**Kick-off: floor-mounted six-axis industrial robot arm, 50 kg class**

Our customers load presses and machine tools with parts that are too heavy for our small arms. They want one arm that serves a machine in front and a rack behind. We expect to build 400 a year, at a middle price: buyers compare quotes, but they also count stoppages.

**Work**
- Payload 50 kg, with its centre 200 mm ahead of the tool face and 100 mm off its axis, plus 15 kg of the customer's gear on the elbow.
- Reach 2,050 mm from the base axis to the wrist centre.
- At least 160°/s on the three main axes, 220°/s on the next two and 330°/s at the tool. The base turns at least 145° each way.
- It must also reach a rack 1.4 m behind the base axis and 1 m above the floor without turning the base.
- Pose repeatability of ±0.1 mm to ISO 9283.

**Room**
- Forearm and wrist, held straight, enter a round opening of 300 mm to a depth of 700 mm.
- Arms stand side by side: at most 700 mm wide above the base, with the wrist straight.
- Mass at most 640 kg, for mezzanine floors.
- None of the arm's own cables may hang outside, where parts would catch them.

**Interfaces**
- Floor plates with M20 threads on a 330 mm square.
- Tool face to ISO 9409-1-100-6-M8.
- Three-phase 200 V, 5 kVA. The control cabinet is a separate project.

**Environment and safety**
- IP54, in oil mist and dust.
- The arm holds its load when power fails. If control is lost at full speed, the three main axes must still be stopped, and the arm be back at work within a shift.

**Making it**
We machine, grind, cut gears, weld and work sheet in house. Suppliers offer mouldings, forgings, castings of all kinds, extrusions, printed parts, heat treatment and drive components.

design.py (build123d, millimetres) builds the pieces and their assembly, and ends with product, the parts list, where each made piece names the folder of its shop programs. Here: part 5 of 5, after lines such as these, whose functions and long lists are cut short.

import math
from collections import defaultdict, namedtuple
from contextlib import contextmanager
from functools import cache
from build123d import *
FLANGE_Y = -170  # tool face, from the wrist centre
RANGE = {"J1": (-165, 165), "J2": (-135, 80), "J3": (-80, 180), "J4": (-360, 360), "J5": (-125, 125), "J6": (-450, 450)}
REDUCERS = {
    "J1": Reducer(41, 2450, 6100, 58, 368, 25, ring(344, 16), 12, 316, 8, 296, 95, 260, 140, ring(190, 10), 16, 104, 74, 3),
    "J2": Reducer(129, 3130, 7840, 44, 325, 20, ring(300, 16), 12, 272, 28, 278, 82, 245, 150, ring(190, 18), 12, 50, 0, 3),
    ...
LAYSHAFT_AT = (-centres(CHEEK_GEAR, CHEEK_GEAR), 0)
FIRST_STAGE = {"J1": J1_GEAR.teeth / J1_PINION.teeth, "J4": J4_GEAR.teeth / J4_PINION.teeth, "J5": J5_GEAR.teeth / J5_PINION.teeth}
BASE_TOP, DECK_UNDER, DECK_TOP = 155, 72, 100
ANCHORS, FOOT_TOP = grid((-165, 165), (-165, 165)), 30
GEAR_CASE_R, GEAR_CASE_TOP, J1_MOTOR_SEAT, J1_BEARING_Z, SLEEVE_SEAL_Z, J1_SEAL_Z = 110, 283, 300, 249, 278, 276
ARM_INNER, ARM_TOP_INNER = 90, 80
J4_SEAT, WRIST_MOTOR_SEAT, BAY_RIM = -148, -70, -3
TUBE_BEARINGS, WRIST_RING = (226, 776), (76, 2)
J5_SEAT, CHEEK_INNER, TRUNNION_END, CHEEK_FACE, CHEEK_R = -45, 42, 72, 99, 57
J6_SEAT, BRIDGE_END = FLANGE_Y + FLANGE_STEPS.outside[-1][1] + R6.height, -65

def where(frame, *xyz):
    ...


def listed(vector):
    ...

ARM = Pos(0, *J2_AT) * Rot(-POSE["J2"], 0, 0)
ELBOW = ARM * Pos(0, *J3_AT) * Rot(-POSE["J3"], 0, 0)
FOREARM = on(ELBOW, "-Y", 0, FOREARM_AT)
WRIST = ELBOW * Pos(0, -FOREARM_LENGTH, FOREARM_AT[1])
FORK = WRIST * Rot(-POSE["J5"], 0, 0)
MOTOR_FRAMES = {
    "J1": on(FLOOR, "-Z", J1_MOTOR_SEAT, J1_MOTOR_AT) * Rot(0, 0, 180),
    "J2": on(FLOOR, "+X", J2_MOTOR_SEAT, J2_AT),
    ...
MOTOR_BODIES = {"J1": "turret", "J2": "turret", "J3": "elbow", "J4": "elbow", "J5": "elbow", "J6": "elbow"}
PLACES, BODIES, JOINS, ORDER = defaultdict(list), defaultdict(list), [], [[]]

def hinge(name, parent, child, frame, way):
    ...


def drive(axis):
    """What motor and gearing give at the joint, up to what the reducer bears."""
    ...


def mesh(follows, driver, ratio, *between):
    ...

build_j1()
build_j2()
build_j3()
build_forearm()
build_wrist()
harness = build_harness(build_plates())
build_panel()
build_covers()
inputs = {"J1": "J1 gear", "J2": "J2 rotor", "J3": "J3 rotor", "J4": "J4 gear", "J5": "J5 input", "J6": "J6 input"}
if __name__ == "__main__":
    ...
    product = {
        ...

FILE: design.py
        # The ranges are the controller's; the buffers of J1, J2 and J3 meet their lugs just beyond them.
        "joints": [
            hinge("J1", "base", "turret", Pos(0, 0, BASE_TOP), "+Z"),
            hinge("J2", "turret", "lower arm", ARM * Pos(ARM_INNER, 0, 0), "-X"),
            hinge("J3", "lower arm", "elbow", ELBOW * Pos(ARM_TOP_INNER, 0, 0), "-X"),
            hinge("J4", "elbow", "forearm", FOREARM * Pos(0, 0, -J4_SEAT), "+Z"),
            hinge("J5", "forearm", "fork", WRIST, "-X"),
            hinge("J6", "fork", "flange", FORK * Pos(0, J6_SEAT, 0), "-Y"),
            *[hinge(f"{axis} rotor", MOTOR_BODIES[axis], f"{axis} rotor", frame, "-Z" if axis in ("J1", "J2", "J3") else "+Z") for axis, frame in MOTOR_FRAMES.items()],
            hinge("J1 gear", "turret", "J1 gear", Pos(0, 0, J1_BEARING_Z), "+Z"),
            hinge("J4 gear", "elbow", "J4 gear", FOREARM * Pos(0, 0, -J4_SEAT), "+Z"),
            hinge("J5 tube", "forearm", "J5 tube", FOREARM * Pos(0, 0, TUBE_BEARINGS[1]), "+Z"),
            hinge("J5 input", "forearm", "J5 input", WRIST * Pos(J5_SEAT, 0, 0), "-X"),
            hinge("J6 cross shaft", "fork", "J6 cross shaft", FORK * Pos(CHEEK_INNER, 0, 0), "+X"),  # borne in the wrist housing on the J5 axis, counted from the fork
            hinge("J6 layshaft", "fork", "J6 layshaft", FORK * Pos(CHEEK_INNER, *LAYSHAFT_AT), "+X"),
            hinge("J6 input", "fork", "J6 input", FORK * Pos(0, J6_SEAT, 0), "-Y"),
        ],
        # The J5 rotor also turns with J4, and the J6 rotor with J4 and J5, which the controller cancels; each couple names one driver
        "couples": [
            *[{**mesh(shaft, axis, REDUCERS[axis].ratio, f"{axis} reducer input-1", f"{axis} reducer output-1"), "unit": True} for axis, shaft in inputs.items()],
            mesh("J1 rotor", "J1 gear", -FIRST_STAGE["J1"], "J1 pinion-1", "J1 centre gear-1"),
            mesh("J4 rotor", "J4 gear", -FIRST_STAGE["J4"], "J4 pinion-1", "J4 gear-1"),
            mesh("J5 tube", "J5 input", 1, "J5 bevel pinion-1", "J5 bevel gear-1"),
            mesh("J5 rotor", "J5 tube", -FIRST_STAGE["J5"], "J5 pinion-1", "J5 gear-1"),
            mesh("J6 layshaft", "J6 input", -1, "Cross shaft-2", "J6 bevel gear-1"),
            mesh("J6 cross shaft", "J6 layshaft", -1, "Cheek gear-1", "Cheek gear-2"),
            mesh("J6 rotor", "J6 cross shaft", 1, "J6 bevel pinion-1", "Cross shaft-1"),
        ],
        "drives": [drive(axis) for axis in RANGE],  # J6 turns with J4 too
        "tools": [{"on": "Tool flange-1", "at": listed(where(FORK, 0, FLANGE_Y, 0)), "payload_kg": 50}],
        # The cabinet (3 x 200 V, 5 kVA, 40 A breaker) is left out; its three cables end at the base's connectors. The robot works in a fenced cell.
        # Motors: one amplifier each in the cabinet, 3 x 200 V and earth, through a base connector, the axis's power lead and its plug:
        #   J1, J2: 30 A, 75 A peak; 80 A contacts, 6 mm2, M40 plug of 75 A.
        #   J3: 18 A, 54 A peak; 70 A contacts, 4 mm2, M40 plug of 75 A.
        #   J4, J5, J6: 6 A, 18 A peak; 20 A contacts, 1.5 mm2, M17 plug of 20 A.
        # Brakes: 24 V from the cabinet's brake supply, 4 A in all, one output each, through the encoder connector and a pair in the power lead.
        # Thermal protectors: 24 V, 10 mA, to the trip input of each amplifier, through the encoder connector and a second pair in the power lead.
        # Encoders: 5 V from the amplifiers, 0.15 A each, a data pair and the backup pair, through the encoder connector, the encoder lead and an M12 plug.
        # Backup: 3.6 V, 0.07 mA in all while the cabinet is off, from the fused battery board to the encoder connector.
        # Stop buttons on cabinet and pendant open two contactors, which cut the amplifiers and the brakes' 24 V; the springs then close all six brakes.
        # Where the trunk passes the drum's window and the wall grommet, soft sealant fills it.
        # Each wire is drawn in a fixed place in its lead, and each lead in a fixed place in riser and trunk, without lay, jacket or braid
        "cables": harness,
        # The base stands on trestles until its underside is screwed.
        # Each lead comes finished and tested, with its motor plug on one end and loose crimp contacts, no wider than its jacket, on the other. It is drawn in
        # from the motor to the base once plates and clamps are on, and its contacts snap into the connector; so it can also be changed alone.
        # The riser is laid untwisted and a little slack, with J1 at 0; the coils are then laid, and sleeves and ties go on last.
        "order": ORDER[0],
        "show": [
            {"move": {"J1": -50, "J2": -70, "J3": 10, "J5": 24, "J6": -90}, "seconds": 1.4},
            {"move": {"J2": -30, "J3": 5, "J5": -11}, "seconds": 0.8},
            {"move": {"J1": 70, "J4": 90, "J5": 130, "J6": 180}, "seconds": 1.5},
            {"move": {"J2": -62, "J3": 22, "J4": 0, "J5": 92}, "seconds": 1},
            {"move": {"J1": 0, "J2": 0, "J3": 0, "J4": 0, "J5": 0, "J6": 0}, "seconds": 1.3},
        ],
        "stands": False,
        "mounted": ["Base-1", *(f"Anchor bolt-{k + 1}" for k in range(len(ANCHORS)))],
        "spec": {"grams": 640000, "volts": 200, "watts": 5000, "ip": 54, "mates": [["Tool flange-1", "PCD 100"]]},
    }
